**Background**

Power utilities and factories need a three-phase oil-immersed distribution transformer to feed low-voltage networks from a 10 kV line. It stands outdoors behind a fence or out of reach, so bare terminals are accepted. It is bought by tender in the middle price range, so cost matters a good deal. We expect to make 1,000 a year.

**Goals**

- 250 kVA, 50 Hz, 10 kV to 400 V with neutral, vector group Dyn11.
- Voltage adjustable by ±2 × 2.5%, with the supply off, by hand and with the tank closed. It must not be left between positions unnoticed.
- Losses at most 400 W idle and 3,200 W under load; impedance 4% ± 10%.
- Withstand 9 kA at the low-voltage terminals for 2 s.
- No routine care of the oil. Its level, temperature and a sample can be taken without opening the tank.
- No oil lost at full load in 40 °C air. Excess pressure is released before the tank yields.

**Constraints**

- Air from -25 to 40 °C; temperature rise at most 60 K in the top oil and 65 K in the windings.
- 12 kV insulation class: 28 kV for a minute, 75 kV impulse. At least 200 mm of air between high-voltage terminals.
- At most 1,350 × 1,000 mm and 1,200 mm high; at most 1,100 kg with oil.
- Plinth with four M16 anchors at 550 × 590 mm. Cable lugs for M12 studs on all seven terminals.
- Lifted full, by slings up to 30° from the vertical with 22 mm shackle pins; two opposite slings may carry everything. Road transport upright, with 0.5 g sideways.
- The maker is a transformer works with sheet-metal, welding, machining, winding, core-cutting, painting and oil-treatment shops. Its suppliers cover castings, forgings, ceramics, glass, rubber, plastics, insulation, extrusions and standard hardware.

**Design reasoning**

**What the rating fixes**

1. **Currents.** 250 kVA gives 14.4 A at 10 kV and 361 A at 400 V. Each delta-connected HV coil carries 14.4 / √3 = 8.3 A. At 4% impedance the LV fault is 361 / 0.04 = 9.0 kA.

2. **Turns.** 28 LV turns at 231 V make 8.25 V a turn. The HV coil has 1,212 turns on its middle tap, a ratio of 43.29 against the ideal 43.30. The taps belong on the HV side, because 2.5% of 28 turns is only 0.7 of a turn. On the HV side a step is 30 turns, or 2.48%.

**A core that keeps the tank short**

3. **Three stacked limbs of oblong section.** The core is 120 mm wide and 216 mm deep, in seven steps, with 223 cm² of steel net of the strips' coating. The flux density is 8.25 / (4.44 × 50 × 0.0223) = 1.67 T. A round limb of equal area would be about 180 mm across. It would widen each of the three coils by 60 mm, making the unit about 1,380 mm long, over the limit, with longer yokes. A closed wound core would not let finished coils be lowered on. The strips are 0.27 mm grain-oriented steel, mitred at the corners.

4. **Foil inside, wire outside.** The LV foil is 260 × 0.6 mm, or 2.3 A/mm². A 9 kA fault for 2 s warms it by roughly 45 K. The HV wire is 1.9 mm in diameter (2.9 A/mm²), in nine full layers and an outer tap layer. Both windings are 260 mm high, which keeps the axial fault force small.

5. **Gaps of 12 mm.** HV to LV has two 5 mm oil ducts and a 2 mm cylinder. Phase to phase is also 12 mm, with a 3 mm barrier. The 28 kV test makes 28 / 12 = 2.3 kV/mm; I allow 2.5.

**Oil that swells by a tenth**

6. **A sealed tank whose fins breathe.** The 173 litres of oil swell by about 16.5 litres between -25 and 102 °C. An expansion vessel with a breather needs its drying agent renewed, which the brief rules out. A gas cushion in a rigid tank at -0.20 bar when cold would reach 0.80 × 375 / 248 = 1.21 bar absolute by its own warming, before the oil took any of its room. So the tank is filled solid and its fins flex. When cold they pull: at -25 °C by 0.13 × 73 / 47 = 0.20 bar, which leaves the oil at the drain 0.20 - 0.08 = 0.12 bar below the air. A plain drain would suck air in below about 20 °C. So an O-ring seals the drain's spindle, and its spout is barbed for a hose to a syringe. On a plunger 30 mm across the pull is only 707 × 0.012 = 8.5 N.

7. **The same fins cool.** Plain walls of this tank give 2 × (0.82 + 0.45) × 0.65 = 1.7 m², too little for 3.6 kW. Sixteen fins 210 mm deep on each long side and eight 180 mm deep on each end add about 9.6 m². The sheet is 1.4 and 1.2 mm, in the ratio of the depths, so that the folds are stressed alike.

8. **Relief at the highest point.** A valve on top of the oil gauge lifts at 0.15 bar: 5.7 N on a seat 22 mm across. Its long, soft spring (0.16 N/mm) adds only 0.6 N over the 4 mm lift, so the valve is fully open at 0.166 bar. The spout turns the oil downward.

**Getting 361 A onto an M12 stud**

9. **Let the collar conduct and the stud clamp.** An M12 thread alone would carry 4.3 A/mm². Instead the lug lies on a hexagon collar with 240 mm² of contact, one piece with a 16 mm copper shank (1.8 A/mm²). This allows small porcelains on 28 mm cover holes. Larger 630 A bushings would have M20 studs, which the site's lugs do not fit.

10. **HV bushings.** They stand 256 mm apart, which leaves 232 mm of air between the 24 mm washers. Each is held by three claws.

**Changing taps without opening the tank**

11. **One rack for three phases.** Bolted links under the oil would mean undoing 30 cover bolts. Instead a handle turns a 20-tooth pinion, and a rack moves three copper bridges by 15.7 mm per 45°. The slider's 50 N on a 20 mm radius needs 1 N m. The handle drops into one of five notches, and a collar in the rain cap stops the cap from closing unless the handle is down.

**Standing, lifting and travelling**

12. **Core and cover come out together.** The core hangs from the cover by four M12 rods and stands on two feet 400 mm long. Its centre lies about 290 mm above the floor, so it would tip only at 200 / 290 = 0.69 g. Four floor pins stop it sliding. Four lugs on the cover lift everything, and four hooks on the tank offer a second hold.

**How the pieces are made at 1,000 a year**

- Tank and cover: mostly S235, cut by laser or saw, bent and MAG-welded. Fin walls are corrugated from HC340LA sheet. Paint follows welding, so threads are masked.
- Core: strips sheared and stacked, with no core bolts through them; the clamp studs pass beyond the core's ends.
- Coils: wound with paper and cured.
- Clamping: pressure beams and cleats of densified wood, which insulates and bears load.
- Porcelains: formed in clay, glazed and fired. Stems and seals allow for their wide tolerances.
- Claws: 9,000 a year justify die casting in aluminium, with draft and an open underside.
- LV stems: 4,000 a year are cold-headed and thread-rolled, which keeps the copper hard.
- Tap handle, index ring, rack, pinion, tap and filler caps, relief hood: moulded glass-filled polyamide, mostly with 1° of draft.
- Bought: fasteners, weld studs, O-rings, pins, disc springs and cable lugs.

**Order of assembly**

1. Weld the tank, leak-test it empty at 0.2 bar, paint it and fit the drain.
2. Weld and paint the cover; fit the tap switch and bushings, and shim the rack.
3. Wind the coils.
4. Stack the lower yoke and limbs, and clamp them.
5. Lower the coils, insert the upper yoke, tighten the tie rods and earth the core.
6. Fit the bars, dry core and coils, tighten their nuts again, then fit the cover and connect the leads.
7. Lower it into the tank and draw the cover down until its gasket is squeezed from 8 to 6 mm.
8. Fit the gauge, fill under vacuum, close with the oil at 48 °C and test.

**Check against the brief**

| Target | Verdict |
|---|---|
| Rating, ratio, Dyn11 | Met by turns and connection |
| ±2 × 2.5%, by hand, not left between positions | Met: 2.48% a step, 1 N m, cap blocked |
| 400 W idle | To be tested; little margin expected: about 380 kg of core may lose 400 / 380 = 1.05 W/kg at 1.67 T, joints included, and the strip's grade must be fixed to suit |
| 3,200 W under load | To be tested; estimate 3,000 W |
| Impedance 3.6 to 4.4% | To be tested; estimate 4.4%, at the very limit. Before release the windings and the core's window must grow by about 10 mm, which takes off some 0.15 points, and the idle loss be worked out again |
| 9 kA for 2 s | Heating of the windings met: on the tap with the fewest turns the HV wire, the worst, gains about 86 K and reaches 40 + 65 + 86 = 191 °C, against the 250 °C that IEC 60076-5 allows copper in oil; contacts and forces to be tested |
| No oil care; level, temperature, sample | Met: the gauge's windows show the level, a thermometer in the closed pocket takes the temperature, and a syringe on a hose, clamped to the drain's spout, draws cold oil too, with 8.5 N against the suction. Its plunger is pulled before the spindle is opened, so that the hose's air comes out and does not go in. The sealed spindle adds some cost; thermometer, hose and syringe are not part of the unit |
| No oil lost at full load, 40 °C | To be tested; estimate 85 °C, valve lifts at 102 °C |
| Relief before yield | To be tested; fins see 0.221 bar at mid-height with the oil's head, and 0.242 at their feet. In S235 they would yield at an estimated 0.235, and at full valve lift only 6% in hand at mid-height, and none at their feet, is too little with hot oil behind them. Their sheet has 340 MPa yield, which flexes alike but holds to 0.235 × 340 / 235 = 0.34 bar |
| Rises of 60 and 65 K | To be tested |
| 28 kV, 75 kV impulse | To be tested; 2.3 kV/mm in the gaps |
| 200 mm between HV terminals | Met, 232 mm |
| Size | Met: 1,200 × 886 × 1,066 mm, 1,070 with the valve lifted, against 1,350 × 1,000 × 1,200 |
| 1,100 kg | Met: declared at 984 kg, an estimate from the pieces and the oil; weigh the first unit. Cranes and slings are chosen by the declared figure, so it must then follow the weighed one |
| Anchors, M12 lugs | Met: 18 mm holes at 550 × 590 mm, and M12 on all seven studs; the nuts that clamp the site's lugs are not part of the unit |
| Lifting | Lugs met: the 30 mm eyes take the 22 mm pins, and each of two slings at 30° pulls 4,850 / cos 30° = 5,600 N. That is 5,600 / 300 = 19 MPa beside the eye and about 56 MPa at its edge, against 235 MPa yield; cover and bolts need a proof lift |
| 0.5 g on the road | Core stays upright; whole unit to be tested |
| Cost | Not costed; copper, core strip, fin sheet and labour must be priced before a tender |

**Trade-offs I accept**

- The stronger sheet for the fins costs more and needs a folding trial.
- 125% load in 40 °C air would bring the oil to the valve's lifting point.
- After any opening, the oil quantity must be set again for 48 °C.
- A customer who asks for a 35 kV test gets 2.9 kV/mm in the gaps, above my allowance.
- The HV claws sit on three studs on a 133 mm circle, so a spare bushing with the common four-stud fixing does not fit.

To the buyer: we will not release the transformer until its fins have sprung back from a pressure test at 0.25 bar (0.166 at the valve and 0.085 from the oil down to the floor). Cold oil may be sampled only by a clamped hose and a syringe, as an open spout would suck air in.

design.py (build123d, millimetres) builds the pieces and their assembly, and ends with product, the parts list, where each made piece names the folder of its shop programs. Its other words: bodies: what moves as one, the first standing still; joins: how the copies of a body hold; joints: a tree, each at 0 in the pose drawn; after: joints that move first; holds_by: the pair that keeps a setting, or hand, or load; stops: copies that meet at the end of a range; couples: gears, screws, belts and cables; springs: their two ends; order: each copy with the way it comes from, and how far; show: about six seconds of the product at work; stands: false if it is held, hung or bolted down; mounted: what a wall, door or bench holds; yearly: how many are made in a year; spec: the ratings, loads, sizes and flows of such a product; tools: tool points with their payload; harnesses: wires and cables with their ends, holds and runs, cut to length; fills: oil, gas, sand, potting or vacuum in a vessel, not drawn. Part 1 of 4:

FILE: design.py
"""Sealed oil-immersed distribution transformer: 250 kVA, 10 kV / 400 V, Dyn11, ONAN, with an off-circuit tap switch."""

import math

from build123d import *


SIDES = (-1, 1)
PHASES = (-1, 0, 1)  # A, B, C from the left
CORNERS = [(sx, sy) for sy in SIDES for sx in SIDES]
UP, DOWN, LEFT, RIGHT, FRONT, REAR = (0, 0, 1), (0, 0, -1), (-1, 0, 0), (1, 0, 0), (0, -1, 0), (0, 1, 0)

# Rating
KVA = 250
HV_VOLTS = 10000
LV_VOLTS = 400
HZ = 50
RELIEF_BAR, FULL_LIFT_BAR = 0.15, 0.166
FIN_BAR, FLOOR_BAR = FULL_LIFT_BAR + 0.055, FULL_LIFT_BAR + 0.085  # with the oil's head, and the valve wide open; the fins are elastic to 0.34
HV_AMPS, LV_AMPS = (1000 * KVA / math.sqrt(3) / volts for volts in (HV_VOLTS, LV_VOLTS))
COIL_AMPS = HV_AMPS / math.sqrt(3)  # in each side of the delta

# Standard parts, by thread
FLATS = {6: 10, 8: 13, 10: 16, 12: 18, 16: 24}
HEAD_H = {6: 4, 8: 5.3, 10: 6.4, 12: 7.5}
NUT_H = {6: 5.2, 8: 6.8, 10: 8.4, 12: 10.8, 16: 14.8}
WASHER_D = {6: (6.4, 12), 8: (8.4, 16), 10: (10.5, 20), 12: (13, 24), 16: (17, 30)}
WASHER_T = {6: 1.6, 8: 1.6, 10: 2, 12: 2.5, 16: 3}
COARSE_PITCH = {4: 0.7, 5: 0.8, 6: 1, 8: 1.25, 10: 1.5, 12: 1.75, 16: 2}
TAP_DRILL = {4: 3.3, 5: 4.2, 6: 5, 8: 6.8, 10: 8.5, 12: 10.2, 16: 14}
CONICAL = {6: (6.4, 14, 1.5), 8: (8.4, 18, 2), 10: (10.5, 23, 2.5)}  # DIN 6796, pressed flat
NARROW_CONICAL = {6: (6.1, 12, 1.2), 12: (12.4, 24, 1.6)}  # NF E 25-511 Z, pressed flat
DISC_SPRING = (16.3, 31.5, 2)  # DIN 2093, which 8 kN press flat
SMALL_WASHER = (17, 28, 2.5)  # ISO 7092 M16
THIN_NUT_H = 6  # ISO 4035 M12
TOOTHED_T = 0.9  # DIN 6797 A for M10, pressed flat
CABLE_LUG = {6: (6.5, 11, 16), 12: (13, 18, 21)}  # DIN 46234 for 2.5 to 6 mm2: hole, width, and reach to the barrel's mouth
RING_T = 1  # its tongue
BARREL_D, BARREL_L, BARREL_Z = 5.6, 6, 2.9
CLEAR = {4: 4.5, 6: 6.6, 8: 9, 10: 11, 12: 13.5, 16: 17.5}
LARGE_THREAD = 32  # the oil fittings: M32 x 1.5 and M20 x 1.5
SMALL_THREAD = 20
FINE_PITCH = 1.5
RELIEF_W, RELIEF_DEPTH = 2, 1.2  # behind their outside threads
RUN_OUT_W, RUN_OUT = 3, 0.5  # the groove behind an inside thread, and how much it is larger across
MOUTH = 0.5  # chamfer at the mouths of threads and bores
DRILL_POINT = 118
SPRING_WIRE = 1
SEAL_T = 2.5  # their flat seals, free
SEAL_GAP = 2  # and squeezed
DRAFT = 1  # mouldings, degrees
ROOT_R = 1  # and their usual inside radius

# Base
BASE_H = 63
BASE_W = 40
BASE_T = 6
BASE_L = 640
BASE_BACK_X = 253
ANCHOR_X = 275  # 550 gauge, for M16 anchors
ANCHOR_Y = 295
ANCHOR_D = 18
TOW_Y, TOW_D = 295, 24
GUSSET = 47
GUSSET_T = 6
GUSSET_Y = 190

# Tank
TANK_L, TANK_W = 824, 450
PAN_H = 87
PAN_T = 5
FLOOR_Z = BASE_H + PAN_T
FIN_PITCH = 45
END_FIN_DEPTH = 180
LONG_FIN_DEPTH = 210  # what the swell of the oil asks for
FIN_H = 500
FIN_GAP = 7
LONG_FINS, END_FINS = 16, 8
LONG_WALL_T, END_WALL_T = 1.4, 1.2  # in the ratio of the depths, so that all folds are stressed alike
WALL_LAP = 7
FIN_TIP_R, FIN_END_R = 3, 1.6  # the fold, and the fold at its ends
FIN_PINCH, FIN_PINCH_L = 1, 20
FIN_GROOVE_L, FIN_GROOVE_W = 300, 45
FIN_GROOVE_DEPTH, FIN_GROOVE_FLANK = 1, 6
FIN_Z = BASE_H + PAN_H
WALL_Z, WALL_H = FIN_Z - WALL_LAP, FIN_H + 2 * WALL_LAP
FIN_ROD_D = 8
FIN_ROD_OVER = 7
FIN_ROD_INSET = 5
CORNER_LEG, CORNER_T, CORNER_R = 22, 1.5, 1.2
CORNER_X, CORNER_Y = TANK_L / 2 + END_WALL_T, TANK_W / 2 + LONG_WALL_T
RIM_Z = 720
RIM_H = 75
RIM_W = 50
RIM_T = 5
RIM_X, RIM_Y = TANK_L / 2 - RIM_T, TANK_W / 2 - RIM_T  # the tank's mouth
RIM_GUSSET_Y, RIM_GUSSET_H = -100, 50
STOP = 6  # square bar that limits the gasket's squeeze
GASKET_W, GASKET_T, GASKET_OUT = 14, 8, 7  # it lies close inside the bolts, so far out from the mouth
HOOK_X = 395
HOOK_Z = 662
HOOK_T = 10
HOOK_REACH, HOOK_H = 53, 43
HOOK_ROOT, HOOK_THROAT, HOOK_THROAT_Z, HOOK_TIP_Z = 18, 20, 25, 8
PLATE_L = 120
PLATE_H = 80
PLATE_T = 1
PLATE_Z = 530
BRACKET_T = 2
RIVET_GRID = (106, 66)
DRAIN_Y = 70
DRAIN_Z = 103
DRAIN_SPIGOT = 24
DRAIN_SEAT = 10
DRAIN_SHOULDER = 18
DRAIN_L = 42
DRAIN_BORE = 10
DRAIN_CHAMBER_D, DRAIN_CHAMBER_L = 21, 12
DRAIN_RING_BORE, DRAIN_RING_END = 17.5, 30  # the spindle's O-ring stays in this bore for the three turns that open it
SPINDLE_LAND_D, SPINDLE_LAND_Z = 17.3, 21
SPINDLE_RING_D, SPINDLE_RING_Z, SPINDLE_RING_GROOVE_D = 14, 24, 14.1
SPINDLE_THREAD_Z = 31
SPINDLE_FLATS, SPINDLE_HEX_H = 13, 10
SPINDLE_TIP = 68
SPINDLE_BORE, SPINDLE_BORE_Z = 6, 14
SPINDLE_PORT_D, SPINDLE_PORT_Z = 5, 15.5
BARBS, BARB_D, BARB_ROOT_D, BARB_PITCH = 3, 10, 8.5, 4  # they hold the hose of a sampling syringe
DRAIN_CAP_L = 56
DRAIN_CAP_FLATS, DRAIN_CAP_HEX_H = 17, 7
DRAIN_CAP_THREAD, DRAIN_CAP_ROOM = 24, 51
EARTH_X = -280
EARTH_Z = 100
EARTH_D, EARTH_L = 30, 20
PIN_Y, PIN_D = 175, 16
PIN_H, PIN_TIP = 30, 14

# Cover
COVER_L = 944
COVER_W = 570
COVER_T = 5
SKIRT_H = 25
COVER_NOTCH = 2 * COVER_T + 0.5
SKIRT_GAP = 0.5  # where two skirts meet
CEILING_Z = RIM_Z + STOP
COVER_Z = CEILING_Z + COVER_T
RIB_X = 130  # two flat bars under the cover bear the oil's pressure, and its suction when cold
RIB_L, RIB_W, RIB_T = 420, 35, 12
RIB_Z = CEILING_Z - RIB_T
RIB_BRACKET_W, RIB_BRACKET_T, RIB_BRACKET_R = 30, 8, 8  # the tap switch and the bar cleats hang from the ribs
BOLT_OUT = 25
LONG_BOLTS = 11
END_BOLTS = 6
BOLT_X = TANK_L / 2 + BOLT_OUT
BOLT_Y = TANK_W / 2 + BOLT_OUT
BOLT_HOLE = 12
BOLT_XS = [BOLT_X * (2 * i / (LONG_BOLTS - 1) - 1) for i in range(LONG_BOLTS)]
BOLT_YS = [BOLT_Y * (2 * i / (END_BOLTS - 1) - 1) for i in range(END_BOLTS)]
COVER_BOLTS = [(x, s * BOLT_Y) for s in SIDES for x in BOLT_XS] + [(s * BOLT_X, y) for s in SIDES for y in BOLT_YS[1:-1]]
BONDED_BOLTS = [(0, s * BOLT_Y) for s in SIDES]  # toothed washers there cut through the paint and earth the cover
LUG_X, LUG_Y = 335, 60
LUG_W = 60
LUG_H = 72
LUG_T = 10
LUG_CHAMFER = 11
LUG_EYE = 30
LUG_EYE_Z = 43
BACKING_X = 325  # a flat bar under each pair of lugs spreads a sling's pull
BACKING_L, BACKING_W, BACKING_T = 190, 60, 10

# Bushings; heights are from the cover's top
HV_HOLE = 74  # tank hole 24/250, which serves 12 to 36 kV
HV_PITCH = 256
HV_Y = -140
HV_AT = [(k * HV_PITCH, HV_Y) for k in PHASES]
SEAT_T = 4  # gasket under each porcelain, free
SEAT_GAP = 3  # and squeezed
HV_FLANGE_D = 100
HV_FLANGE_TOP = 23
HV_GASKET_D = 90
HV_BODY_D = 64
HV_NECK_D, HV_NECK_Z = 40, 234
HV_TOP = 245
SHEDS = 4
SHED_D = 116
SHED_PITCH = 40
SHED_Z, SHED_ROOT, SHED_TIP = 90, 15, 7.5  # the lowest shed's underside; a shed's thickness at the body and at its rim
HV_TAIL_D = 70
HV_TAIL = 58
HV_TAIL_END_D, HV_TAIL_KNEE = 60, 15
HV_BORE = 32
HV_BORE_TOP, HV_THROAT_Z = 205, 220
HV_GUIDE_D, HV_GUIDE_T = 48, 5
GUIDE_BORE, GUIDE_PLAY = 12.5, 3  # its play takes up what the fired bore is off
GUIDE_PORT_D, GUIDE_PORT_R, GUIDE_PORT_ANGLES = 3, 11.5, (30, 150, 210, 330)
HV_CAP_D, HV_CAP_TOP = 53, 265
STEM = 12  # stud M12
STEM_CHAMFER = 1.2
HV_STEM_TOP = 311
HV_STEM_L = 400
# Fired porcelain may be 14 long or short: the top thread ends midway between nut and seal, 10.5 from each, and the lower nut sets the stem 4 up or down
HV_STEM_THREADS = (54, 34)  # at the top, and at the foot
STEM_PIN_L, STEM_PIN_Z = 45, -47  # a cross pin keeps the stem from turning under the spanner
TAIL_SLOT_W, TAIL_SLOT_H = 5.5, 18  # it lies in a slot across the porcelain's tail
CONE_D = 24  # rubber cone round each stem
CONE_TIP_D = {12: 18, 16: 20}  # by the shank
CONE_H = 6
CONE_FREE = 8.5
CAP_GAP = 1
CAP_PLAY, PORCELAIN_PLAY = 1, 2  # of their bores over the shank
CLAW_R = 66.5
CLAW_W, CLAW_NOSE_W = 26, 18
CLAW_H, CLAW_NOSE_H = 34, 28
CLAW_THROAT, CLAW_HEEL = -14, 19  # outward from the stud
CLAW_BELLY_Z = 11
CLAW_SOLE = 10  # how much of the heel stands on the cover
CLAW_WALL, CLAW_DRAFT = 5, 2
CLAW_BOSS_L, CLAW_BOSS_Z = 17, 25  # the bridge under the nut
CLAW_EYE_D, CLAW_EYE_AT = 4, (11.5, 26.5)  # the small hole across the heel
CLAW_STUD_L = 45
CLAW_ANGLES = (90, 210, 330)
CLAW_NOSE_R, CLAW_SEAT_Z = HV_BODY_D / 2 + 4, HV_FLANGE_TOP - 2
LV_HOLE = 28  # tank hole 1/250
LV_PITCH = 125
LV_Y = 140
LV_POLES = "nabc"  # from the left
LV_AT = [((i - 1.5) * LV_PITCH, LV_Y) for i in range(len(LV_POLES))]
LV_FOOT_D, LV_FOOT_TOP = 56, 13
LV_WAIST_Z = 24
LV_SHED_D, LV_SHED_Z, LV_SHED_T = 48, 33, 10
LV_SPIGOT = 8  # below the cover
LV_CAP_D = 35
LV_TOP = 49
LV_CAP_TOP = 72
LV_LOWER_D = 64
LV_LOWER_H = 28
CUSHION_D, CUSHION_T = 43, 2
LV_STEM_TOP = 123
LV_STEM_L = 203  # its foot takes porcelain that is 4 long or short
# The porcelains are of the 250 A pattern, bored for a thicker copper shank: 361 A are 1.8 A/mm2 in it, and 2.3 in the thread at its foot
LV_SHANK, LV_FOOT_THREAD = 16, 54
LV_COLLAR_FLATS, LV_COLLAR_Z, LV_COLLAR_TOP = 22, LV_CAP_TOP + SMALL_WASHER[2], 85  # the cable's lug lies on 240 mm2 of it, and the stud only clamps; it is one with the stem
LV_COLLAR_R = 0.5  # at its roots
LV_STEM_Z = LV_STEM_TOP - LV_STEM_L
LV_STEM_THREADS = [(LV_SHANK, LV_STEM_Z, LV_STEM_Z + LV_FOOT_THREAD), (STEM, LV_COLLAR_TOP + RUN_OUT_W, LV_STEM_TOP)]
LV_BLOCK_W, LV_BLOCK_H = 30, 15  # a square copper nut, which takes the current from the bar on 670 mm2
LV_KEY_W, LV_KEY_H = LV_BLOCK_W + 1.5, 7  # it lies in a slot across the lower porcelain
KEY_PIN_D, KEY_PIN_L, KEY_PIN_R, KEY_NOTCH_W = 7.1, 15, 27, 10  # two pins under the cover keep that from turning
LV_UNDER_Z = CEILING_Z - CUSHION_T - LV_LOWER_H
LV_SEAT_Z = LV_UNDER_Z - LV_BLOCK_H  # where the bars meet the stems
HV_SEAT_Z = COVER_Z - HV_TAIL - HV_GUIDE_T - NUT_H[STEM]  # where the leads' lugs do

# Oil gauge, filler and thermometer pocket; heights are from the cover's top
GAUGE_AT = (340, 150)
GAUGE_D = 42
GAUGE_BORE = 28
GAUGE_TOP = 286
SOCKET_D, SOCKET_H = 64, 16
SOCKET_FLOOR = 4
SOCKET_SCREW, SOCKET_SCREW_L, SOCKET_SCREW_Z = 5, 10, 11
GLASS_Z = 190
GLASS_D = 34
GLASS_RING_D, GLASS_RING_CORD = 29, 2.5  # an O-ring on each end of the glass; squeezed, it stays out of the marker's way
GAUGE_FOOT_Z = SOCKET_FLOOR + SEAL_GAP
GAUGE_THREAD = 14  # at each end of the tube
SEAM_Z, SEAM_W, SEAM_D = 203, 1.5, GAUGE_D - 1
WINDOW_WAYS = (LEFT, REAR, RIGHT)
WINDOW_R = 4.5
WINDOW_Z = 219
WINDOW_W = 16
WINDOW_H = 24
FLOAT_D = 25
FLOAT_Z = 85
FLOAT_H = 100
FLOAT_FLUTES, FLOAT_FLUTE_D = 4, 10  # they leave the relief valve its full bore
FLOAT_ROD_D = 3
FLOAT_SOCKET = 10
MARKER_D, MARKER_SPOKES, MARKER_SPOKE_W = 26.5, 3, 1.5
MARKER_Z = 204
MARKER_H = GAUGE_TOP - MARKER_Z
FLOAT_RANGE = (SOCKET_FLOOR - FLOAT_Z, 0)  # a full tank holds the marker against the head, where it fills the windows
FILLER_AT = (271, 150)
FILLER_BOSS_D, FILLER_BOSS_H = 36, 10
FILLER_HEX_TOP = 25
FILLER_TOP = 40
FILLER_FLATS = 30
FILLER_BORE = 12
FILLER_CAP_D, FILLER_CAP_H = 27, 21.5
FILLER_CAP_ROOM = 18
POCKET_AT = (374, 84)
POCKET_D = 20
POCKET_DIP = 120
POCKET_COLLAR = 12
POCKET_TOP = 30
POCKET_BORE, POCKET_FLOOR = 14, 10
POCKET_CAP_THREAD, POCKET_CAP_ROOM = 22, 29

# Gauge head and relief valve; heights are from the gauge tube's top
HEAD_D = 48
HEAD_Z = -12
WAIST_D, WAIST_Z, WAIST_H = 46, -1, 8
HOOD_Z = 15
HOOD_D = 40
HOOD_TOP = 41
HOOD_T = 3
HOOD_THREAD = 34
HOOD_THREAD_TOP = 25
SPOUT_Z, SPOUT_CLEAR_R, SPOUT_DRAFT = -8, HEAD_D / 2 + 1.5, 3
SPOUT_ANGLE, SPOUT_REACH, SPOUT_W = 242, 42, 24  # 260 mm2 stay clear beside the head, as much as the port has
HEAD_TOP = 23
VALVE_Z = 24
VALVE_PORT = 18
VALVE_SEAT_D, VALVE_LAND = 22, 0.4  # a narrow ridge, which sets the area that the oil lifts
VALVE_SEAL_T, VALVE_SEAL_GAP = 1, 0.88  # the disc's soft facing, free and over the ridge
VALVE_DISC_D, VALVE_DISC_T = 27, 1.5
VALVE_HUB_D, VALVE_PIN_D = 7.5, 4
VALVE_LIFT = 4
VALVE_TOP = 49
GUIDE_Z, GUIDE_ROOT_D, GUIDE_ROOT_R = 32, 7.8, 0.5
RELIEF_SPRING_D, RELIEF_SPRING_WIRE, RELIEF_SPRING_COILS, RELIEF_SPRING_FREE = 10.2, 0.6, 8, 48.5
SPRING_Z = VALVE_Z + VALVE_SEAL_GAP + VALVE_DISC_T
SPRING_SEAT_D, SPRING_TOP = 11, 39.5  # its recess in the hood's roof

# Core: three limbs of oblong stepped section, 223 cm2 net, 1.67 T at 8.25 V a turn
LIMB_PITCH = 260
WINDOW = 310
LAMINATION_T = 0.27
PACKETS = [(120, 65), (110, 78), (100, 86), (90, 92), (75, 99), (60, 104), (40, 108)]  # strip width, half of the stack up to there
CORE_W, CORE_Y = PACKETS[0][0], PACKETS[-1][1]
FOOT_L = 400
FOOT_W = 60
FOOT_T = 12
FOOT_BOLT = 10
FOOT_PIN_HOLE, FOOT_PIN_SINK = PIN_D + 2, 29
PAD_T = 2
LINER_T = 2
CORE_Z = FLOOR_Z + FOOT_T + PAD_T
LOWER_YOKE_Z = CORE_Z + CORE_W / 2
UPPER_YOKE_Z = LOWER_YOKE_Z + CORE_W + WINDOW
MID_Z = (LOWER_YOKE_Z + UPPER_YOKE_Z) / 2

# Coils: radii about two centres OBLONG apart, as they are in the windows; at the ends the oil ducts add to them
LV_TURNS = 28
FOIL_T, FOIL_PAPER = 0.6, 0.125
# HV: nine layers of 128 turns from the start at the foot, then a tenth with the four tap steps, which is broken in its middle
HV_LAYERS, LAYER_TURNS, TAP_TURNS = 10, 128, 30
HV_TURNS = (HV_LAYERS - 1) * LAYER_TURNS + 2 * TAP_TURNS  # on the middle tap
TAP_BREAK = 10  # between the taped ends of the two halves
WIRE_D, WIRE_PITCH = 1.9, 2  # bare, and over the enamel
LAYER_PAPER, WRAP_T = 0.65, 0.5  # 2.1 kV between the ends of two layers are 3.2 kV/mm; the wrap goes round each coil
MAIN_GAP = 12  # two oil ducts with a cylinder between them; the 28 kV test asks for 11.2, here and between the phases
OBLONG = 100
REAR_GAIN = 12  # the LV coil is so much thicker at the rear, where its leads lie; the outer coil follows it
COIL_H = 280
WINDING_H = 260  # of foil and wire; edge strips and end rings make up the rest, and take the clamping
FORMER_R = 62.5
PACKING_T = FORMER_R - CORE_W / 2
LV_IN_R = 64
LV_OUT_R = LV_IN_R + math.ceil(LV_TURNS * (FOIL_T + FOIL_PAPER) + WRAP_T)
LV_DUCT_R, LV_DUCT_W = 74.5, 3
HV_IN_R = LV_OUT_R + MAIN_GAP
DUCT_R = 111
HV_OUT_R = HV_IN_R + math.ceil(HV_LAYERS * WIRE_PITCH + (HV_LAYERS - 1) * LAYER_PAPER + WRAP_T)
STICK, DUCT_ARC = 5, 130
BOTH_DUCTS = LV_DUCT_W + STICK
BLEND_X = 45  # the centres of the bends from the flat sides into the ends
LEAD_OUT_Y, LEAD_OUT_W = -OBLONG / 2 - HV_IN_R - LV_DUCT_W - 2.5, 8  # where the HV start leaves the first layer through the end ring
MAIN_STICK_ANGLES, DUCT_STICK_ANGLES = (36, 72, 108, 144), (55, 90, 125)
BAND_W, BAND_T, BAND_PITCH = 40, 0.5, 198
COIL_Z, END_RING_H = MID_Z - COIL_H / 2, (COIL_H - WINDING_H) / 2

# Clamping
CLAMP_L = 780
CLAMP_T = 5
CLAMP_LINER_T = 3
CLAMP_Y = CORE_Y + CLAMP_LINER_T
LOWER_CLAMP, UPPER_CLAMP = (100, 48), (80, 43)  # channels, high and wide
BEAM_L = 700
BEAM_IN = 94
BEAM_OUT = 159
BEAM_H = 35
BEAM_SLOT_W = 3.2
NOTCH_W = 90
NOTCH_H = 27
NOTCH_R = 10
OIL_GROOVE, OIL_GROOVE_OFFSETS = 12, (64, 84, 104)  # square, across a beam, so far to each side of a limb
OIL_GROOVE_XS = sorted(x for k in PHASES for s in SIDES for offset in OIL_GROOVE_OFFSETS if abs(x := k * LIMB_PITCH + s * offset) < BEAM_L / 2)
LOWER_BEAM_Z = CORE_Z + LOWER_CLAMP[0]
UPPER_CLAMP_Z = COIL_Z + COIL_H + BEAM_H
CLAMP_TOP_Z = UPPER_CLAMP_Z + UPPER_CLAMP[0]
YOKE_STUD_X = 335
TIE_X, TIE_Y = LIMB_PITCH / 2, 141
HANGER_X = 372
ROD_Y = 133  # hangers and bolts in the clamps' flanges
YOKE_STUD_L = 305
END_PLAY = 0.75  # of sleeves and barriers, so that the clamps press only core and coils
STUD_SLEEVE_L = 2 * (CLAMP_Y - END_PLAY)
TIE_L = 420
HANGER_L = 130
HANGER_BOSS_D, HANGER_BOSS_H = 24, 28
HANGER_GRIP = 18
BARRIER_T, BARRIER_Y, BARRIER_W = 3, 106, 256  # its ends reach into the beams' slots; between the beams it is wider
LINER_L, LINER_X = 230, 177
# The studs bow a clamp's middle 0.5 off the yoke; a rubber pad there, 1 thicker than the liners, still presses the centre joint with 2 to 3 kN
CLAMP_PAD_L, CLAMP_PAD_T = 100, CLAMP_LINER_T + 1
EARTH_STRIP_W, EARTH_STRIP_T = 20, 0.5
EARTH_STRIP_X, EARTH_STRIP_Y = 230, PACKETS[-3][1]  # tucked in between two packets, near a stud, where the clamps press hardest
EARTH_STRIP_DIP, EARTH_STRIP_REACH = 55, ROD_Y - CLAMP_Y + 12

# LV bars, copper 30 x 5
BAR_W = 30
BAR_T = 5
BAR_END = 15
START_Y, FINISH_Y = OBLONG / 2 + LV_IN_R, OBLONG / 2 + REAR_GAIN + LV_OUT_R + LV_DUCT_W - BAR_T - 3  # inner faces of the leads in the coil
STAR_Y = 161  # where they rise to their bolts
PHASE_Y = 188
STAR_Z = 585
STAR_XS = [k * LIMB_PITCH for k in PHASES] + [LV_AT[0][0]]
PHASE_Z = 545
START_PATH, FINISH_PATH = (  # centre lines: up the coil, out over its top, and up to the bolt
    [(y + BAR_T / 2, END_RING_H), (y + BAR_T / 2, COIL_H + jog), (rise_y + BAR_T / 2, COIL_H + jog), (rise_y + BAR_T / 2, bolt_z + BAR_END - COIL_Z)]
    for y, jog, rise_y, bolt_z in ((START_Y, 22, STAR_Y, STAR_Z), (FINISH_Y, 12, PHASE_Y, PHASE_Z)))
PALM_HOLE = 17  # lug M16
PALM_W, PALM_R = 38, 6
PALM_SPRINGS = 2  # nested
BAR_SLOT = (19, 13)  # upright, in the foot of each riser: it takes up what coils and tank are off
RISER_KNEE = -25
NEUTRAL_RISER = (0, STAR_Y + 2 * BAR_T, STAR_Z)  # how far its bolt lies to the side of its stem, its face, and the bolt's height
PHASE_RISERS = [(k * LIMB_PITCH - x, PHASE_Y + BAR_T, PHASE_Z) for k, (x, _) in zip(PHASES, LV_AT[1:])]
BAR_CLEAT_L, BAR_CLEAT_X, BAR_PLAY = 380, 35, 1
BAR_CLEAT_Y, BAR_CLEAT_Z = PHASE_Y + 1.5 * BAR_T, 658

# Tap switch: a rack type with five positions
KNOB_AT = (-96, -30)
MODULE = 2
PINION_TEETH = 20
RACK_TEETH = 16
GEAR_W = 8
BACKLASH = 0.3
PRESSURE_ANGLE = 20
TOOTH_ROOT_R = 0.38 * MODULE
PINION_R = MODULE * PINION_TEETH / 2
TAPS, TAP_ANGLE = 6, 45
TAP_STEP = PINION_R * math.radians(TAP_ANGLE)
TAP_TURN = 2 * TAP_ANGLE
TAP_TRAVEL = PINION_R * math.radians(TAP_TURN)  # the stops lie at the end notches
TAP_XS = [(i - (TAPS - 1) / 2) * TAP_STEP for i in range(TAPS)]
STUD_XS = [k * LIMB_PITCH + x for k in PHASES for x in TAP_XS]
TAP_Z = 684
RAIL_L = 714
RAIL_H = 30
RAIL_T = 10
STUD_RAIL_Y = -18  # the stud rail's inner face
RAIL_GAP = 22.1
STUD_HEAD_D, STUD_HEAD_H = 11, 4
STUD_L, STUD_PLAIN, STUD_CHAMFER = 26, 8, 0.8
STUD_NECK, STUD_NECK_H, NECK_PLAY = 6.5, 3, 0.2  # a square neck, in a groove of the rail
RAIL_HOLE = 6.2
RAIL_SHIM = (6.1, 12, 1)  # DIN 988, chosen from 0 to 2 thick at assembly: it sets the backlash of rack and pinion
BACK_RAIL_Y = STUD_RAIL_Y + RAIL_GAP
SLIDER_L = 560
SLIDER_T, SLIDER_PLAY = 16, 0.5  # the play lies in front: the springs keep it on the back rail
SLIDER_Y = -12
SPACER_D = 12
RAIL_END_X = 345
SPACER_XS = (-RAIL_END_X, RAIL_END_X, -RIB_X, RIB_X)
BRIDGE_L = 20  # too short to reach three studs
BRIDGE_H = 10
BRIDGE_T = 6
BRIDGE_R, BRIDGE_CHAMFER, BRIDGE_PLAY = 2.5, 1, 0.3
BRIDGE_POCKET = 5.5
TAP_SPRING_L = 9
TAP_SPRING_D, TAP_SPRING_COILS, TAP_SPRING_FREE = 8, 4.5, 12.5
SPRING_BORE, SPRING_FLOOR = TAP_SPRING_D + 0.5, STUD_RAIL_Y + STUD_HEAD_H + BRIDGE_T + TAP_SPRING_L - SLIDER_Y
BRIDGE_Y = STUD_RAIL_Y + STUD_HEAD_H
TAP_LUG_Y = STUD_RAIL_Y - RAIL_T - NARROW_CONICAL[6][2] - NUT_H[6]
RACK_Z = TAP_Z + RAIL_H / 2
RACK_Y = KNOB_AT[1] + PINION_R
RACK_BACK = 13
RACK_SCREWS = [(s * 46, 7) for s in SIDES]
RACK_THREAD, RACK_HOLE = 11, 14
GEAR_WEB = 2.5
PINION_Z = RACK_Z + 1.5
PINION_H = 17.5
PINION_BORE = 12.1
PINION_PIN = 12

# Its drive through the cover; heights are from the cover's top
SHAFT_D = 12
SHAFT_TOP = 44
CROSS_PIN_D = 4
HUB_D = 18
HANDLE_HUB_D = 24
BOSS_D = 40
BOSS_H = 8
BOSS_SPIGOT_D = 20
BOSS_UNDER = 12
COLLAR_D = 17
COLLAR_T = 2
O_RING_ZS = (-6, 1)
O_RING_D, O_RING_CORD = 8.5, 2
O_RING_GROOVE_D, O_RING_GROOVE_W = 8.6, 2.8
INDEX_D = 56
INDEX_H = 10
INDEX_FLOOR = 11
INDEX_TOP = 24
INDEX_NOTCH, INDEX_PLAY = 6, 0.7  # the play to each side of the tooth covers the gears' backlash
INDEX_RAMP_H, INDEX_MOUTH = 3, 13
INDEX_SCREW_R = 12.5
INDEX_BORE, INDEX_ROOT_R = 34.6, 0.5  # the tooth reaches 1.9 into the neck; the screws' heads lie inside the root
HANDLE_Z = 16
HANDLE_PIN = 38
HANDLE_TOP = 48
HANDLE_REACH = 19.2  # the crests of the cap's thread pass its wings and tooth with 0.6 to spare
HANDLE_LIFT = 7
HANDLE_SPRING_Z = 19
HANDLE_SPRING_COILS, HANDLE_SPRING_FREE = 3, 22
SHIM_D, SHIM_T = 18, 1  # DIN 988, between that spring and the pin
SHIM_Z = HANDLE_PIN - CROSS_PIN_D / 2 - SHIM_T
TOOTH_W, TOOTH_Z = 4, INDEX_TOP - INDEX_NOTCH
CAP_D = 48
CAP_RIB_D = 60
CAP_BRIM_Z = 36
CAP_TOP = 68
CAP_COLLAR_Z, CAP_COLLAR_T = HANDLE_TOP + 0.8, 1.2
CAP_THREAD = 42
CAP_PITCH = 2

# HV leads
LEAD_Y = -192
LEAD_Z = 646
LEAD_XS = (-64, -52, -40, 40, 52, 64)
TAP_WIRE_D, LINE_WIRE_D = 4.2, 4.8
CLEAT_L = 680
CLEAT_H = 24
CLEAT_T = 12
CLEAT_Z = 585
CLEAT_POST_X, CLEAT_POST_D = 160, 16
POST_THREAD, POST_HOLE = 18, 23
# Taps 1 to 6 from the top of the outer layer; the break lies between 3 and 4, and the finish is on the same turn as 6
COIL_TAP_ZS = sorted((MID_Z + s * ((WINDING_H - LINE_WIRE_D) / 2 - i * TAP_TURNS * WIRE_PITCH) for s in SIDES for i in range(TAPS // 2)), reverse=True)
STUD_TAPS = (3, 4, 2, 5, 1, 6)  # the tap on each stud, from the left: the bridge takes in 1272, 1242, 1212, 1182 or 1152 turns
FINISH_X = 78
LINK_Y, LINK_CLEAT_XS = -200, (-TIE_X, TIE_X)
SHORT_LINK_Z, LONG_LINK_Z = COIL_Z - 11, COIL_Z - 35
CORNER_Z = COIL_Z + 50  # where a line lead, a start and a link are brazed together
LINE_LEAD_L = (87, 319)  # free lengths before and behind the cleats
TAP_LEAD_L = ((218, 234), (219, 246), (221, 169), (221, 304), (219, 111), (218, 369))  # from the left
START_LEAD_L, SHORT_LINK_L, LONG_LINK_L = 119, (78, 164), (249, 184)


# Sketches and features that the pieces share


def outline(points, plane=Plane.XY):
    """A closed sketch through the points; a third number rounds that corner."""
    with BuildSketch(plane) as sketch:
        with BuildLine():
            Polyline([point[:2] for point in points], close=True)
        make_face()
        for u, v, *radius in points:
            if radius:
                fillet(sketch.vertices().sort_by_distance((u, v, 0))[0], radius[0])
    return sketch.sketch


def band(path, width, radius, plane):
    """The sketch of a strip along a centre line, with that inside radius at each bend."""
    points = [Vector(point) for point in path]
    ways = [(b - a).normalized() for a, b in zip(points, points[1:])]
    edges = {1: [], -1: []}
    for point, before, after in zip(points, [ways[0], *ways], [*ways, ways[-1]]):
        across = (before + after).cross(Vector(DOWN)) * (width / 2 / (1 + before.dot(after)))
        turn = before.cross(after).Z
        for side, edge in edges.items():
            corner = point + across * side
            edge.append((corner.X, corner.Y, radius + width * (turn * side < 0)) if abs(turn) > 1e-6 else (corner.X, corner.Y))
    return outline(edges[-1] + edges[1][::-1], plane)


def coil_ends(gain):
    """The centres of a coil's front and rear ends, each with its y outward."""
    return [Pos(0, -OBLONG / 2) * Rot(0, 0, 180), Pos(0, OBLONG / 2 + gain)]


def oblong(radius, gain):
    with BuildSketch() as sketch, Locations((0, gain / 2)):
        SlotCenterToCenter(OBLONG + gain, 2 * radius, rotation=90)
    return sketch.sketch


def coil_outline(radius, ducts=LV_DUCT_W):
    """Flat where it passes the windows; its ends stand out by the ducts that lie inside it."""
    with BuildSketch() as sketch:
        add(oblong(radius + ducts, REAR_GAIN))
        Rectangle(2 * radius, TANK_W, mode=Mode.INTERSECT)
        fillet([v for v in sketch.vertices() if abs(abs(v.X) - radius) < 1e-3], radius - BLEND_X)
    return sketch.sketch


def end_ducts(radius, width, gain):
    """An oil duct round each end of a coil."""
    with BuildSketch() as sketch:
        with BuildLine(mode=Mode.PRIVATE):
            middle = CenterArc((0, 0), radius + width / 2, 90 - DUCT_ARC / 2, DUCT_ARC)
        with Locations(coil_ends(gain)):
            SlotArc(middle, width)
    return sketch.sketch


def channel(height, width, wall, plane):
    """A channel's section, with its back at u = 0 and its lower flange on v = 0."""
    return outline([(0, 0), (width, 0), (width, wall), (wall, wall), (wall, height - wall), (width, height - wall), (width, height), (0, height)], plane)


def disc(d, z0, z1, mode=Mode.ADD):
    """A cylinder on the z axis of the piece being built."""
    with Locations((0, 0, (z0 + z1) / 2)):
        Cylinder(d / 2, z1 - z0, mode=mode)


def bore(d, z0, z1):
    disc(d, z0, z1, Mode.SUBTRACT)


def groove(root_d, z, width):
    """A groove round the piece being built, from z upward."""
    revolve(outline([(root_d / 2, z), (2 * root_d, z), (2 * root_d, z + width), (root_d / 2, z + width)], Plane.XZ), mode=Mode.SUBTRACT)


def relief(thread_d, z):
    groove(thread_d - 2 * RELIEF_DEPTH, z, RELIEF_W)


def run_out(thread_d, z):
    bore(thread_d + RUN_OUT, z, z + RUN_OUT_W)


def drill_point(d):
    return d / 2 / math.tan(math.radians(DRILL_POINT / 2))


def drilled(d, mouth, end):
    """A blind hole on the z axis, and the drill's point beyond its end."""
    revolve(outline([(0, mouth), (d / 2, mouth), (d / 2, end), (0, end + math.copysign(drill_point(d), end - mouth))], Plane.XZ), mode=Mode.SUBTRACT)


def holes(d, points, plane=Plane.XY):
    """Through holes, square to the plane."""
    with Locations(plane), Locations(*points):
        Hole(d / 2)


def rims(piece, d, *heights):
    """The round edges of that diameter at those heights."""
    return [e for e in piece.edges().filter_by(GeomType.CIRCLE) if abs(e.radius - d / 2) < 1e-3 and any(abs(e.arc_center.Z - z) < 1e-3 for z in heights)]


def hexagon_flank(flats, z0, z1, on_shoulder=False):
    """The profile over a hexagon's corners, which are chamfered at each free end."""
    corner = flats / math.sqrt(3) + 0.01
    drop = 0.062 * flats
    foot = [(corner, z0)] if on_shoulder else [(flats / 2 - 0.05, z0), (corner, z0 + drop)]
    return [*foot, (corner, z1 - drop), (flats / 2 - 0.05, z1)]


def hexagon(flats, z0, z1, on_shoulder=False):
    with BuildPart() as piece:
        with BuildSketch(Plane.XY.offset(z0)):
            RegularPolygon(flats / 2, 6, major_radius=False)
        extrude(amount=z1 - z0)
        revolve(outline([(0, z0), *hexagon_flank(flats, z0, z1, on_shoulder), (0, z1)], Plane.XZ), mode=Mode.INTERSECT)
    return piece.part


def lean(height):
    """What the draft takes off a moulded wall of that height."""
    return height * math.tan(math.radians(DRAFT))


def polar(radius, angle):
    return radius * math.cos(math.radians(angle)), radius * math.sin(math.radians(angle))


def make_tube(inside, outside, length):
    with BuildPart() as piece:
        disc(outside, 0, length)
        bore(inside, 0, length)
    return piece.part


def weld_boss(thread_d, outside, height, edge):
    """Tapped through, and welded on at z = 0."""
    with BuildPart() as piece:
        disc(outside, 0, height)
        Hole(thread_d / 2)
        chamfer(rims(piece, outside, height), edge)
        chamfer(rims(piece, thread_d, height), MOUTH)
    return piece.part


def coil_spring(outside, length, wire=SPRING_WIRE):
    return make_tube(outside - 2 * wire, outside, length)  # the room that its coils take as fitted


def make_strip(length, width, height):
    with BuildPart() as piece:
        with BuildSketch():
            Rectangle(length, width)
        extrude(amount=height)
    return piece.part


# Standard parts


def make_bolt(d, length):
    with BuildPart() as piece:
        add(hexagon(FLATS[d], 0, HEAD_H[d]))
        disc(d, -length, 0)
        chamfer(rims(piece, d, -length), 0.6)
    return piece.part


def make_nut(d, thin=False):
    with BuildPart() as piece:
        add(hexagon(FLATS[d], 0, THIN_NUT_H if thin else NUT_H[d]))
        Hole(d / 2)
    return piece.part


def make_washer(d):
    return make_tube(*WASHER_D[d], WASHER_T[d])


def make_conical_washer(d):
    return make_tube(*CONICAL[d])


def make_toothed_washer():
    outside, teeth, gap = 18, 9, 2
    with BuildPart() as piece:
        add(make_tube(WASHER_D[10][0], outside, TOOTHED_T))
        with BuildSketch(), PolarLocations(outside / 2, teeth):
            Rectangle(2 * gap, gap)
        extrude(amount=TOOTHED_T, mode=Mode.SUBTRACT)
    return piece.part


def make_rod(d, length):
    with BuildPart() as piece:
        disc(d, -length, 0)
        chamfer(rims(piece, d, -length), 0.6)
    return piece.part


def make_weld_stud():
    """ISO 13918 M10, with its weld collar on z = 0."""
    with BuildPart() as piece:
        disc(13, 0, 3)
        disc(10, 0, CLAW_STUD_L)
        chamfer(rims(piece, 10, CLAW_STUD_L), 0.6)
    return piece.part


def make_key_pin():
    """ISO 13918 UT, with its flange on z = 0."""
    with BuildPart() as piece:
        disc(9, 0, 0.8)
        disc(KEY_PIN_D, 0, KEY_PIN_L)
        chamfer(rims(piece, KEY_PIN_D, KEY_PIN_L), MOUTH)
    return piece.part


def make_pan_screw(length):
    """ISO 7045 M4."""
    head_d, head_h = 8, 3.1
    with BuildPart() as piece:
        disc(head_d, 0, head_h)
        fillet(rims(piece, head_d, head_h), 1.7)
        disc(4, -length, 0)
        with BuildSketch(Plane.XY.offset(head_h)):
            Rectangle(4, 1)
            Rectangle(1, 4)
        extrude(amount=-2, mode=Mode.SUBTRACT)
    return piece.part


def make_set_screw():
    """ISO 4026."""
    key, key_depth = 2.5, 3
    with BuildPart() as piece:
        add(make_rod(SOCKET_SCREW, SOCKET_SCREW_L))
        with BuildSketch():
            RegularPolygon(key / 2, 6, major_radius=False)
        extrude(amount=-key_depth, mode=Mode.SUBTRACT)
    return piece.part


def make_cable_lug(d):
    """Its tongue lies on z = 0, and its barrel points to -y."""
    hole, width, reach = CABLE_LUG[d]
    with BuildPart() as piece:
        with BuildSketch():
            Circle(width / 2)
            Rectangle(BARREL_D - RING_T, reach, align=(Align.CENTER, Align.MAX))
        extrude(amount=RING_T)
        with BuildSketch(Plane.XZ.offset(reach)), Locations((0, BARREL_Z)):
            Circle(BARREL_D / 2)
            Circle(BARREL_D / 2 - RING_T, mode=Mode.SUBTRACT)
        extrude(amount=-BARREL_L)
        Hole(hole / 2)
    return piece.part


def make_rivet():
    grip, head_r, head_h = PLATE_T + BRACKET_T, 2.6, 1.8
    with BuildPart() as piece:
        revolve(outline([(0, -grip - head_h), (head_r, -grip - head_h, 1.7), (head_r, -grip), (1.5, -grip), (1.5, 0), (head_r, 0), (head_r, head_h, 1.7), (0, head_h)], Plane.XZ))
    return piece.part


def make_spring_pin(length):
    """ISO 8752, which grips a drilled hole."""
    d = CROSS_PIN_D + 0.04  # as it sits, without its slit; free, it is 0.4 to 0.6 larger than the hole
    with BuildPart() as piece:
        disc(d, 0, length)
        chamfer(rims(piece, d, 0, length), 0.3)
        Hole(2.4 / 2)
    return piece.part


def make_handle_pin():
    """ISO 8742: the grooves of its middle third grip the shaft, and its ends are smooth."""
    with BuildPart() as piece:
        disc(CROSS_PIN_D, 0, HANDLE_HUB_D)
        chamfer(rims(piece, CROSS_PIN_D, 0, HANDLE_HUB_D), 0.3)
        disc(CROSS_PIN_D + 0.04, HANDLE_HUB_D / 3, 2 * HANDLE_HUB_D / 3)  # the ridges as they sit
    return piece.part


def make_o_ring(inside, cord):
    with BuildPart() as piece:
        Torus((inside + cord) / 2, cord / 2)
    return piece.part


# Base and tank


def make_base_channel():
    with BuildPart() as piece:
        extrude(channel(BASE_H, BASE_W, BASE_T, Plane.XZ), BASE_L / 2, both=True)
        holes(ANCHOR_D, [(ANCHOR_X - BASE_BACK_X, s * ANCHOR_Y) for s in SIDES])
        holes(TOW_D, [(s * TOW_Y, BASE_H / 2) for s in SIDES], Plane.YZ)
    return piece.part


def make_base_gusset():
    toe = 3
    with BuildPart() as piece:
        extrude(outline([(0, 0), (-GUSSET, 0), (-GUSSET, -toe), (-toe, -GUSSET), (0, -GUSSET)], Plane.XZ), GUSSET_T / 2, both=True)
    return piece.part


def make_tank_pan():
    """Floor and long sides, bent from one plate."""
    y, z = (TANK_W - PAN_T) / 2, PAN_T / 2
    with BuildPart() as piece:
        extrude(band([(-y, PAN_H), (-y, z), (y, z), (y, PAN_H)], PAN_T, PAN_T, Plane.YZ), TANK_L / 2, both=True)
    return piece.part


def make_pan_end():
    y = TANK_W / 2 - PAN_T
    with BuildPart() as piece:
        extrude(outline([(-y, PAN_H), (-y, PAN_T, PAN_T), (y, PAN_T, PAN_T), (y, PAN_H)], Plane.YZ), PAN_T / 2, both=True)
    return piece.part


def make_pan_drain_end():
    with BuildPart() as piece:
        add(make_pan_end())
        holes(DRAIN_SPIGOT + 0.5, [(DRAIN_Y, DRAIN_Z - BASE_H)], Plane.YZ)
    return piece.part


def fin_shape(depth, sheet, inset=0):
    """A fin's outside, or the room so far inside it: round at the fold, pinched at both ends, and with a groove pressed into each side."""
    x, tip, end, knee = FIN_GAP / 2 + sheet - inset, depth - inset, FIN_H / 2 - inset, FIN_H / 2 - FIN_PINCH_L
    folds = [(x - FIN_PINCH, -end, FIN_END_R), (x, -knee, FIN_TIP_R), (x, knee, FIN_TIP_R), (x - FIN_PINCH, end, FIN_END_R)]
    with BuildPart() as fin:
        loft([outline([(-u, 0), (u, 0), (u, tip, r - inset), (-u, tip, r - inset)], Plane.XY.offset(z)) for u, z, r in folds], ruled=True)
        for s in SIDES:
            for sunk, flank in ((0, 0), (FIN_GROOVE_DEPTH, FIN_GROOVE_FLANK)):
                with BuildSketch(Plane.YZ.offset(s * (x - sunk))), Locations((depth / 2, 0)):
                    SlotOverall(FIN_GROOVE_L - 2 * flank, FIN_GROOVE_W - 2 * flank, rotation=90)
            loft(ruled=True, mode=Mode.SUBTRACT)
    return fin.part

def fin_wall(length, fins, depth, sheet):
    """Hollow fins toward +y, open to the oil."""
    fin, room = fin_shape(depth, sheet), fin_shape(depth, sheet, inset=sheet)
    with BuildPart() as piece:
        with BuildSketch(Plane.XZ):
            Rectangle(length, WALL_H, align=(Align.CENTER, Align.MIN))
        extrude(amount=sheet, dir=REAR)
        with Locations((0, 0, WALL_H / 2)), GridLocations(FIN_PITCH, 0, fins, 1):
            add(fin)
            add(room, mode=Mode.SUBTRACT)
    return piece.part


def make_long_fin_wall():
    return fin_wall(TANK_L, LONG_FINS, LONG_FIN_DEPTH, LONG_WALL_T)


def make_end_fin_wall():
    return fin_wall(TANK_W, END_FINS, END_FIN_DEPTH, END_WALL_T)


def fin_rod(fins):
    with BuildPart() as piece:
        with BuildSketch(Plane.YZ):
            Circle(FIN_ROD_D / 2)
        extrude(amount=(fins - 1) * FIN_PITCH / 2 + FIN_ROD_OVER, both=True)
    return piece.part


def make_long_fin_rod():
    return fin_rod(LONG_FINS)


def make_end_fin_rod():
    return fin_rod(END_FINS)


def make_corner_strip():
    """Laps over two fin walls; the origin is where their outer faces meet."""
    middle, end = CORNER_T / 2, CORNER_T - CORNER_LEG
    with BuildPart() as piece:
        extrude(band([(middle, end), (middle, middle), (end, middle)], CORNER_T, CORNER_R, Plane.XY), WALL_H, dir=UP)
    return piece.part


def rim_angle(half, bolts):
    """Mitred at both ends; the corner holes are drilled through the welded mitres. The origin is on the heel."""
    with BuildPart() as piece:
        extrude(outline([(0, 0), (0, -RIM_H), (RIM_T, -RIM_H), (RIM_T, -RIM_T), (RIM_W, -RIM_T), (RIM_W, 0)], Plane.YZ), half + RIM_W, both=True)
        extrude(outline([(-half, 0), (half, 0), (half + RIM_W, RIM_W), (-half - RIM_W, RIM_W)]), RIM_H, dir=DOWN, mode=Mode.INTERSECT)
        holes(BOLT_HOLE, [(x, RIM_T + BOLT_OUT) for x in bolts])
    return piece.part


def make_long_rim():
    return rim_angle(RIM_X, BOLT_XS)


def make_end_rim():
    return rim_angle(RIM_Y, BOLT_YS)


def make_rim_gusset():
    reach = RIM_W - RIM_T - 2
    with BuildPart() as piece:
        extrude(outline([(0, 0), (-reach, 0), (-reach, -RIM_GUSSET_H, 5), (0, -RIM_GUSSET_H)], Plane.XZ), GUSSET_T / 2, both=True)
    return piece.part


def make_long_gasket_stop():
    return make_strip(2 * (RIM_X + RIM_W), STOP, STOP)


def make_end_gasket_stop():
    return make_strip(2 * (RIM_Y + RIM_W - 2 * STOP), STOP, STOP)  # rain runs out past its ends


def make_cover_gasket():
    """At its free thickness; the stops squeeze it by a quarter."""
    x, y, corner = RIM_X + GASKET_OUT, RIM_Y + GASKET_OUT, 6
    with BuildPart() as piece:
        with BuildSketch():
            RectangleRounded(2 * (x + GASKET_W), 2 * (y + GASKET_W), corner + GASKET_W)
            RectangleRounded(2 * x, 2 * y, corner, mode=Mode.SUBTRACT)
        extrude(amount=GASKET_T / 2, both=True)
    return piece.part


def make_tank_hook():
    """Takes a sling, and opens downward."""
    tip = HOOK_ROOT + HOOK_THROAT
    profile = [(0, 0), (HOOK_ROOT, 0, 4), (HOOK_ROOT, HOOK_THROAT_Z, 9), (tip, HOOK_THROAT_Z, 9), (tip, HOOK_TIP_Z, 4), (HOOK_REACH, HOOK_TIP_Z, 6), (HOOK_REACH, HOOK_H, 18), (0, HOOK_H)]
    with BuildPart() as piece:
        extrude(outline(profile, Plane.YZ), HOOK_T / 2, both=True)
    return piece.part


def riveted_plate(margin, thickness, hole):
    with BuildPart() as piece:
        with BuildSketch():
            RectangleRounded(PLATE_L + 2 * margin, PLATE_H + 2 * margin, 2)
            with GridLocations(*RIVET_GRID, 2, 2):
                Circle(hole / 2, mode=Mode.SUBTRACT)
        extrude(amount=thickness)
    return piece.part


def make_plate_bracket():
    return riveted_plate(2, BRACKET_T, 3.4)  # wider holes, for the paint


def make_rating_plate():
    return riveted_plate(0, PLATE_T, 3.2)


def make_locating_pin():
    with BuildPart() as piece:
        revolve(outline([(0, 0), (PIN_D / 2, 0), (PIN_D / 2, PIN_H - PIN_TIP), (PIN_D / 4, PIN_H), (0, PIN_H)], Plane.XZ))
    return piece.part


def make_earth_boss():
    """Tapped M12 for the earth lug's bolt."""
    return weld_boss(12, EARTH_D, EARTH_L, 1)


def make_drain_body():
    flange_d = 44
    with BuildPart() as piece:
        disc(DRAIN_SPIGOT, -PAN_T, 0)
        disc(flange_d, 0, DRAIN_SHOULDER)
        disc(LARGE_THREAD, DRAIN_SHOULDER, DRAIN_L)
        relief(LARGE_THREAD, DRAIN_SHOULDER)
        bore(DRAIN_BORE, -PAN_T, DRAIN_SEAT)
        bore(DRAIN_CHAMBER_D, DRAIN_SEAT, DRAIN_SEAT + DRAIN_CHAMBER_L)
        bore(DRAIN_RING_BORE, DRAIN_SEAT, DRAIN_RING_END)
        run_out(SMALL_THREAD, DRAIN_RING_END)
        bore(SMALL_THREAD, DRAIN_RING_END, DRAIN_L)
        chamfer(rims(piece, DRAIN_BORE, DRAIN_SEAT) + rims(piece, LARGE_THREAD, DRAIN_L), 1)
        chamfer(rims(piece, DRAIN_RING_BORE, DRAIN_RING_END) + rims(piece, SMALL_THREAD, DRAIN_L) + rims(piece, flange_d, DRAIN_SHOULDER) + rims(piece, DRAIN_SPIGOT, -PAN_T), MOUTH)
    return piece.part


def make_drain_spindle():
    """Its cone shuts the seat; opened, oil passes the cross hole and leaves by the barbed spout, and the O-ring keeps air from coming in by the thread."""
    neck_r, nose, root, barb_z = 7, DRAIN_SEAT - 2, BARB_ROOT_D / 2, SPINDLE_TIP - BARBS * BARB_PITCH
    barbs = [point for i in range(BARBS) for point in ((BARB_D / 2, barb_z + i * BARB_PITCH), (root, barb_z + (i + 1) * BARB_PITCH))]
    with BuildPart() as piece:
        revolve(outline([(0, nose), (DRAIN_BORE / 2 - 1, nose), (neck_r, nose + 3), (neck_r, SPINDLE_THREAD_Z), (0, SPINDLE_THREAD_Z)], Plane.XZ))
        disc(SPINDLE_LAND_D, SPINDLE_LAND_Z, SPINDLE_THREAD_Z)
        groove(SPINDLE_RING_GROOVE_D, SPINDLE_RING_Z - O_RING_GROOVE_W / 2, O_RING_GROOVE_W)
        disc(SMALL_THREAD, SPINDLE_THREAD_Z, DRAIN_L)
        add(hexagon(SPINDLE_FLATS, DRAIN_L, DRAIN_L + SPINDLE_HEX_H, on_shoulder=True))
        revolve(outline([(0, DRAIN_L), (root, DRAIN_L), (root, barb_z), *barbs, (0, SPINDLE_TIP)], Plane.XZ))
        chamfer(rims(piece, SMALL_THREAD, SPINDLE_THREAD_Z, DRAIN_L), 1)
        drilled(SPINDLE_BORE, SPINDLE_TIP, SPINDLE_BORE_Z)
        holes(SPINDLE_PORT_D, [(0, SPINDLE_PORT_Z)], Plane.XZ)
    return piece.part


def make_drain_cap():
    outside = 38
    with BuildPart() as piece:
        disc(outside, 0, DRAIN_CAP_L)
        fillet(rims(piece, outside, DRAIN_CAP_L), 3)
        add(hexagon(DRAIN_CAP_FLATS, DRAIN_CAP_L, DRAIN_CAP_L + DRAIN_CAP_HEX_H, on_shoulder=True))
        bore(LARGE_THREAD, 0, DRAIN_CAP_THREAD)
        run_out(LARGE_THREAD, DRAIN_CAP_THREAD)
        bore(LARGE_THREAD - FINE_PITCH, 0, DRAIN_CAP_ROOM)
        chamfer(rims(piece, LARGE_THREAD, 0), MOUTH)
    return piece.part


# Cover; its fittings have their origin on its top


def make_cover():
    """A plate with a drip skirt folded down all round; the long skirts lap the short ones."""
    with BuildPart() as piece:
        for plane, across, along, lap in ((Plane.YZ, COVER_W, COVER_L, 0), (Plane.XZ, COVER_L, COVER_W, COVER_T + SKIRT_GAP)):
            u, z = (across - COVER_T) / 2, -COVER_T / 2
            extrude(band([(-u, -SKIRT_H), (-u, z), (u, z), (u, -SKIRT_H)], COVER_T, COVER_T, plane), along / 2 - COVER_NOTCH, both=True)
            with BuildSketch(plane), Locations([(s * u, -(SKIRT_H + COVER_NOTCH) / 2) for s in SIDES]):
                Rectangle(COVER_T, SKIRT_H - COVER_NOTCH)
            extrude(amount=along / 2 - lap, both=True)
        holes(BOLT_HOLE, COVER_BOLTS)
        holes(HV_HOLE, HV_AT)
        holes(LV_HOLE, LV_AT)
        holes(BOSS_SPIGOT_D + 0.3, [KNOB_AT])
        holes(POCKET_D + 0.5, [POCKET_AT])
        holes(GAUGE_BORE, [GAUGE_AT])
        holes(SMALL_THREAD - 2, [FILLER_AT])
    return piece.part


def make_cover_rib():
    return make_strip(RIB_W, RIB_L, RIB_T)
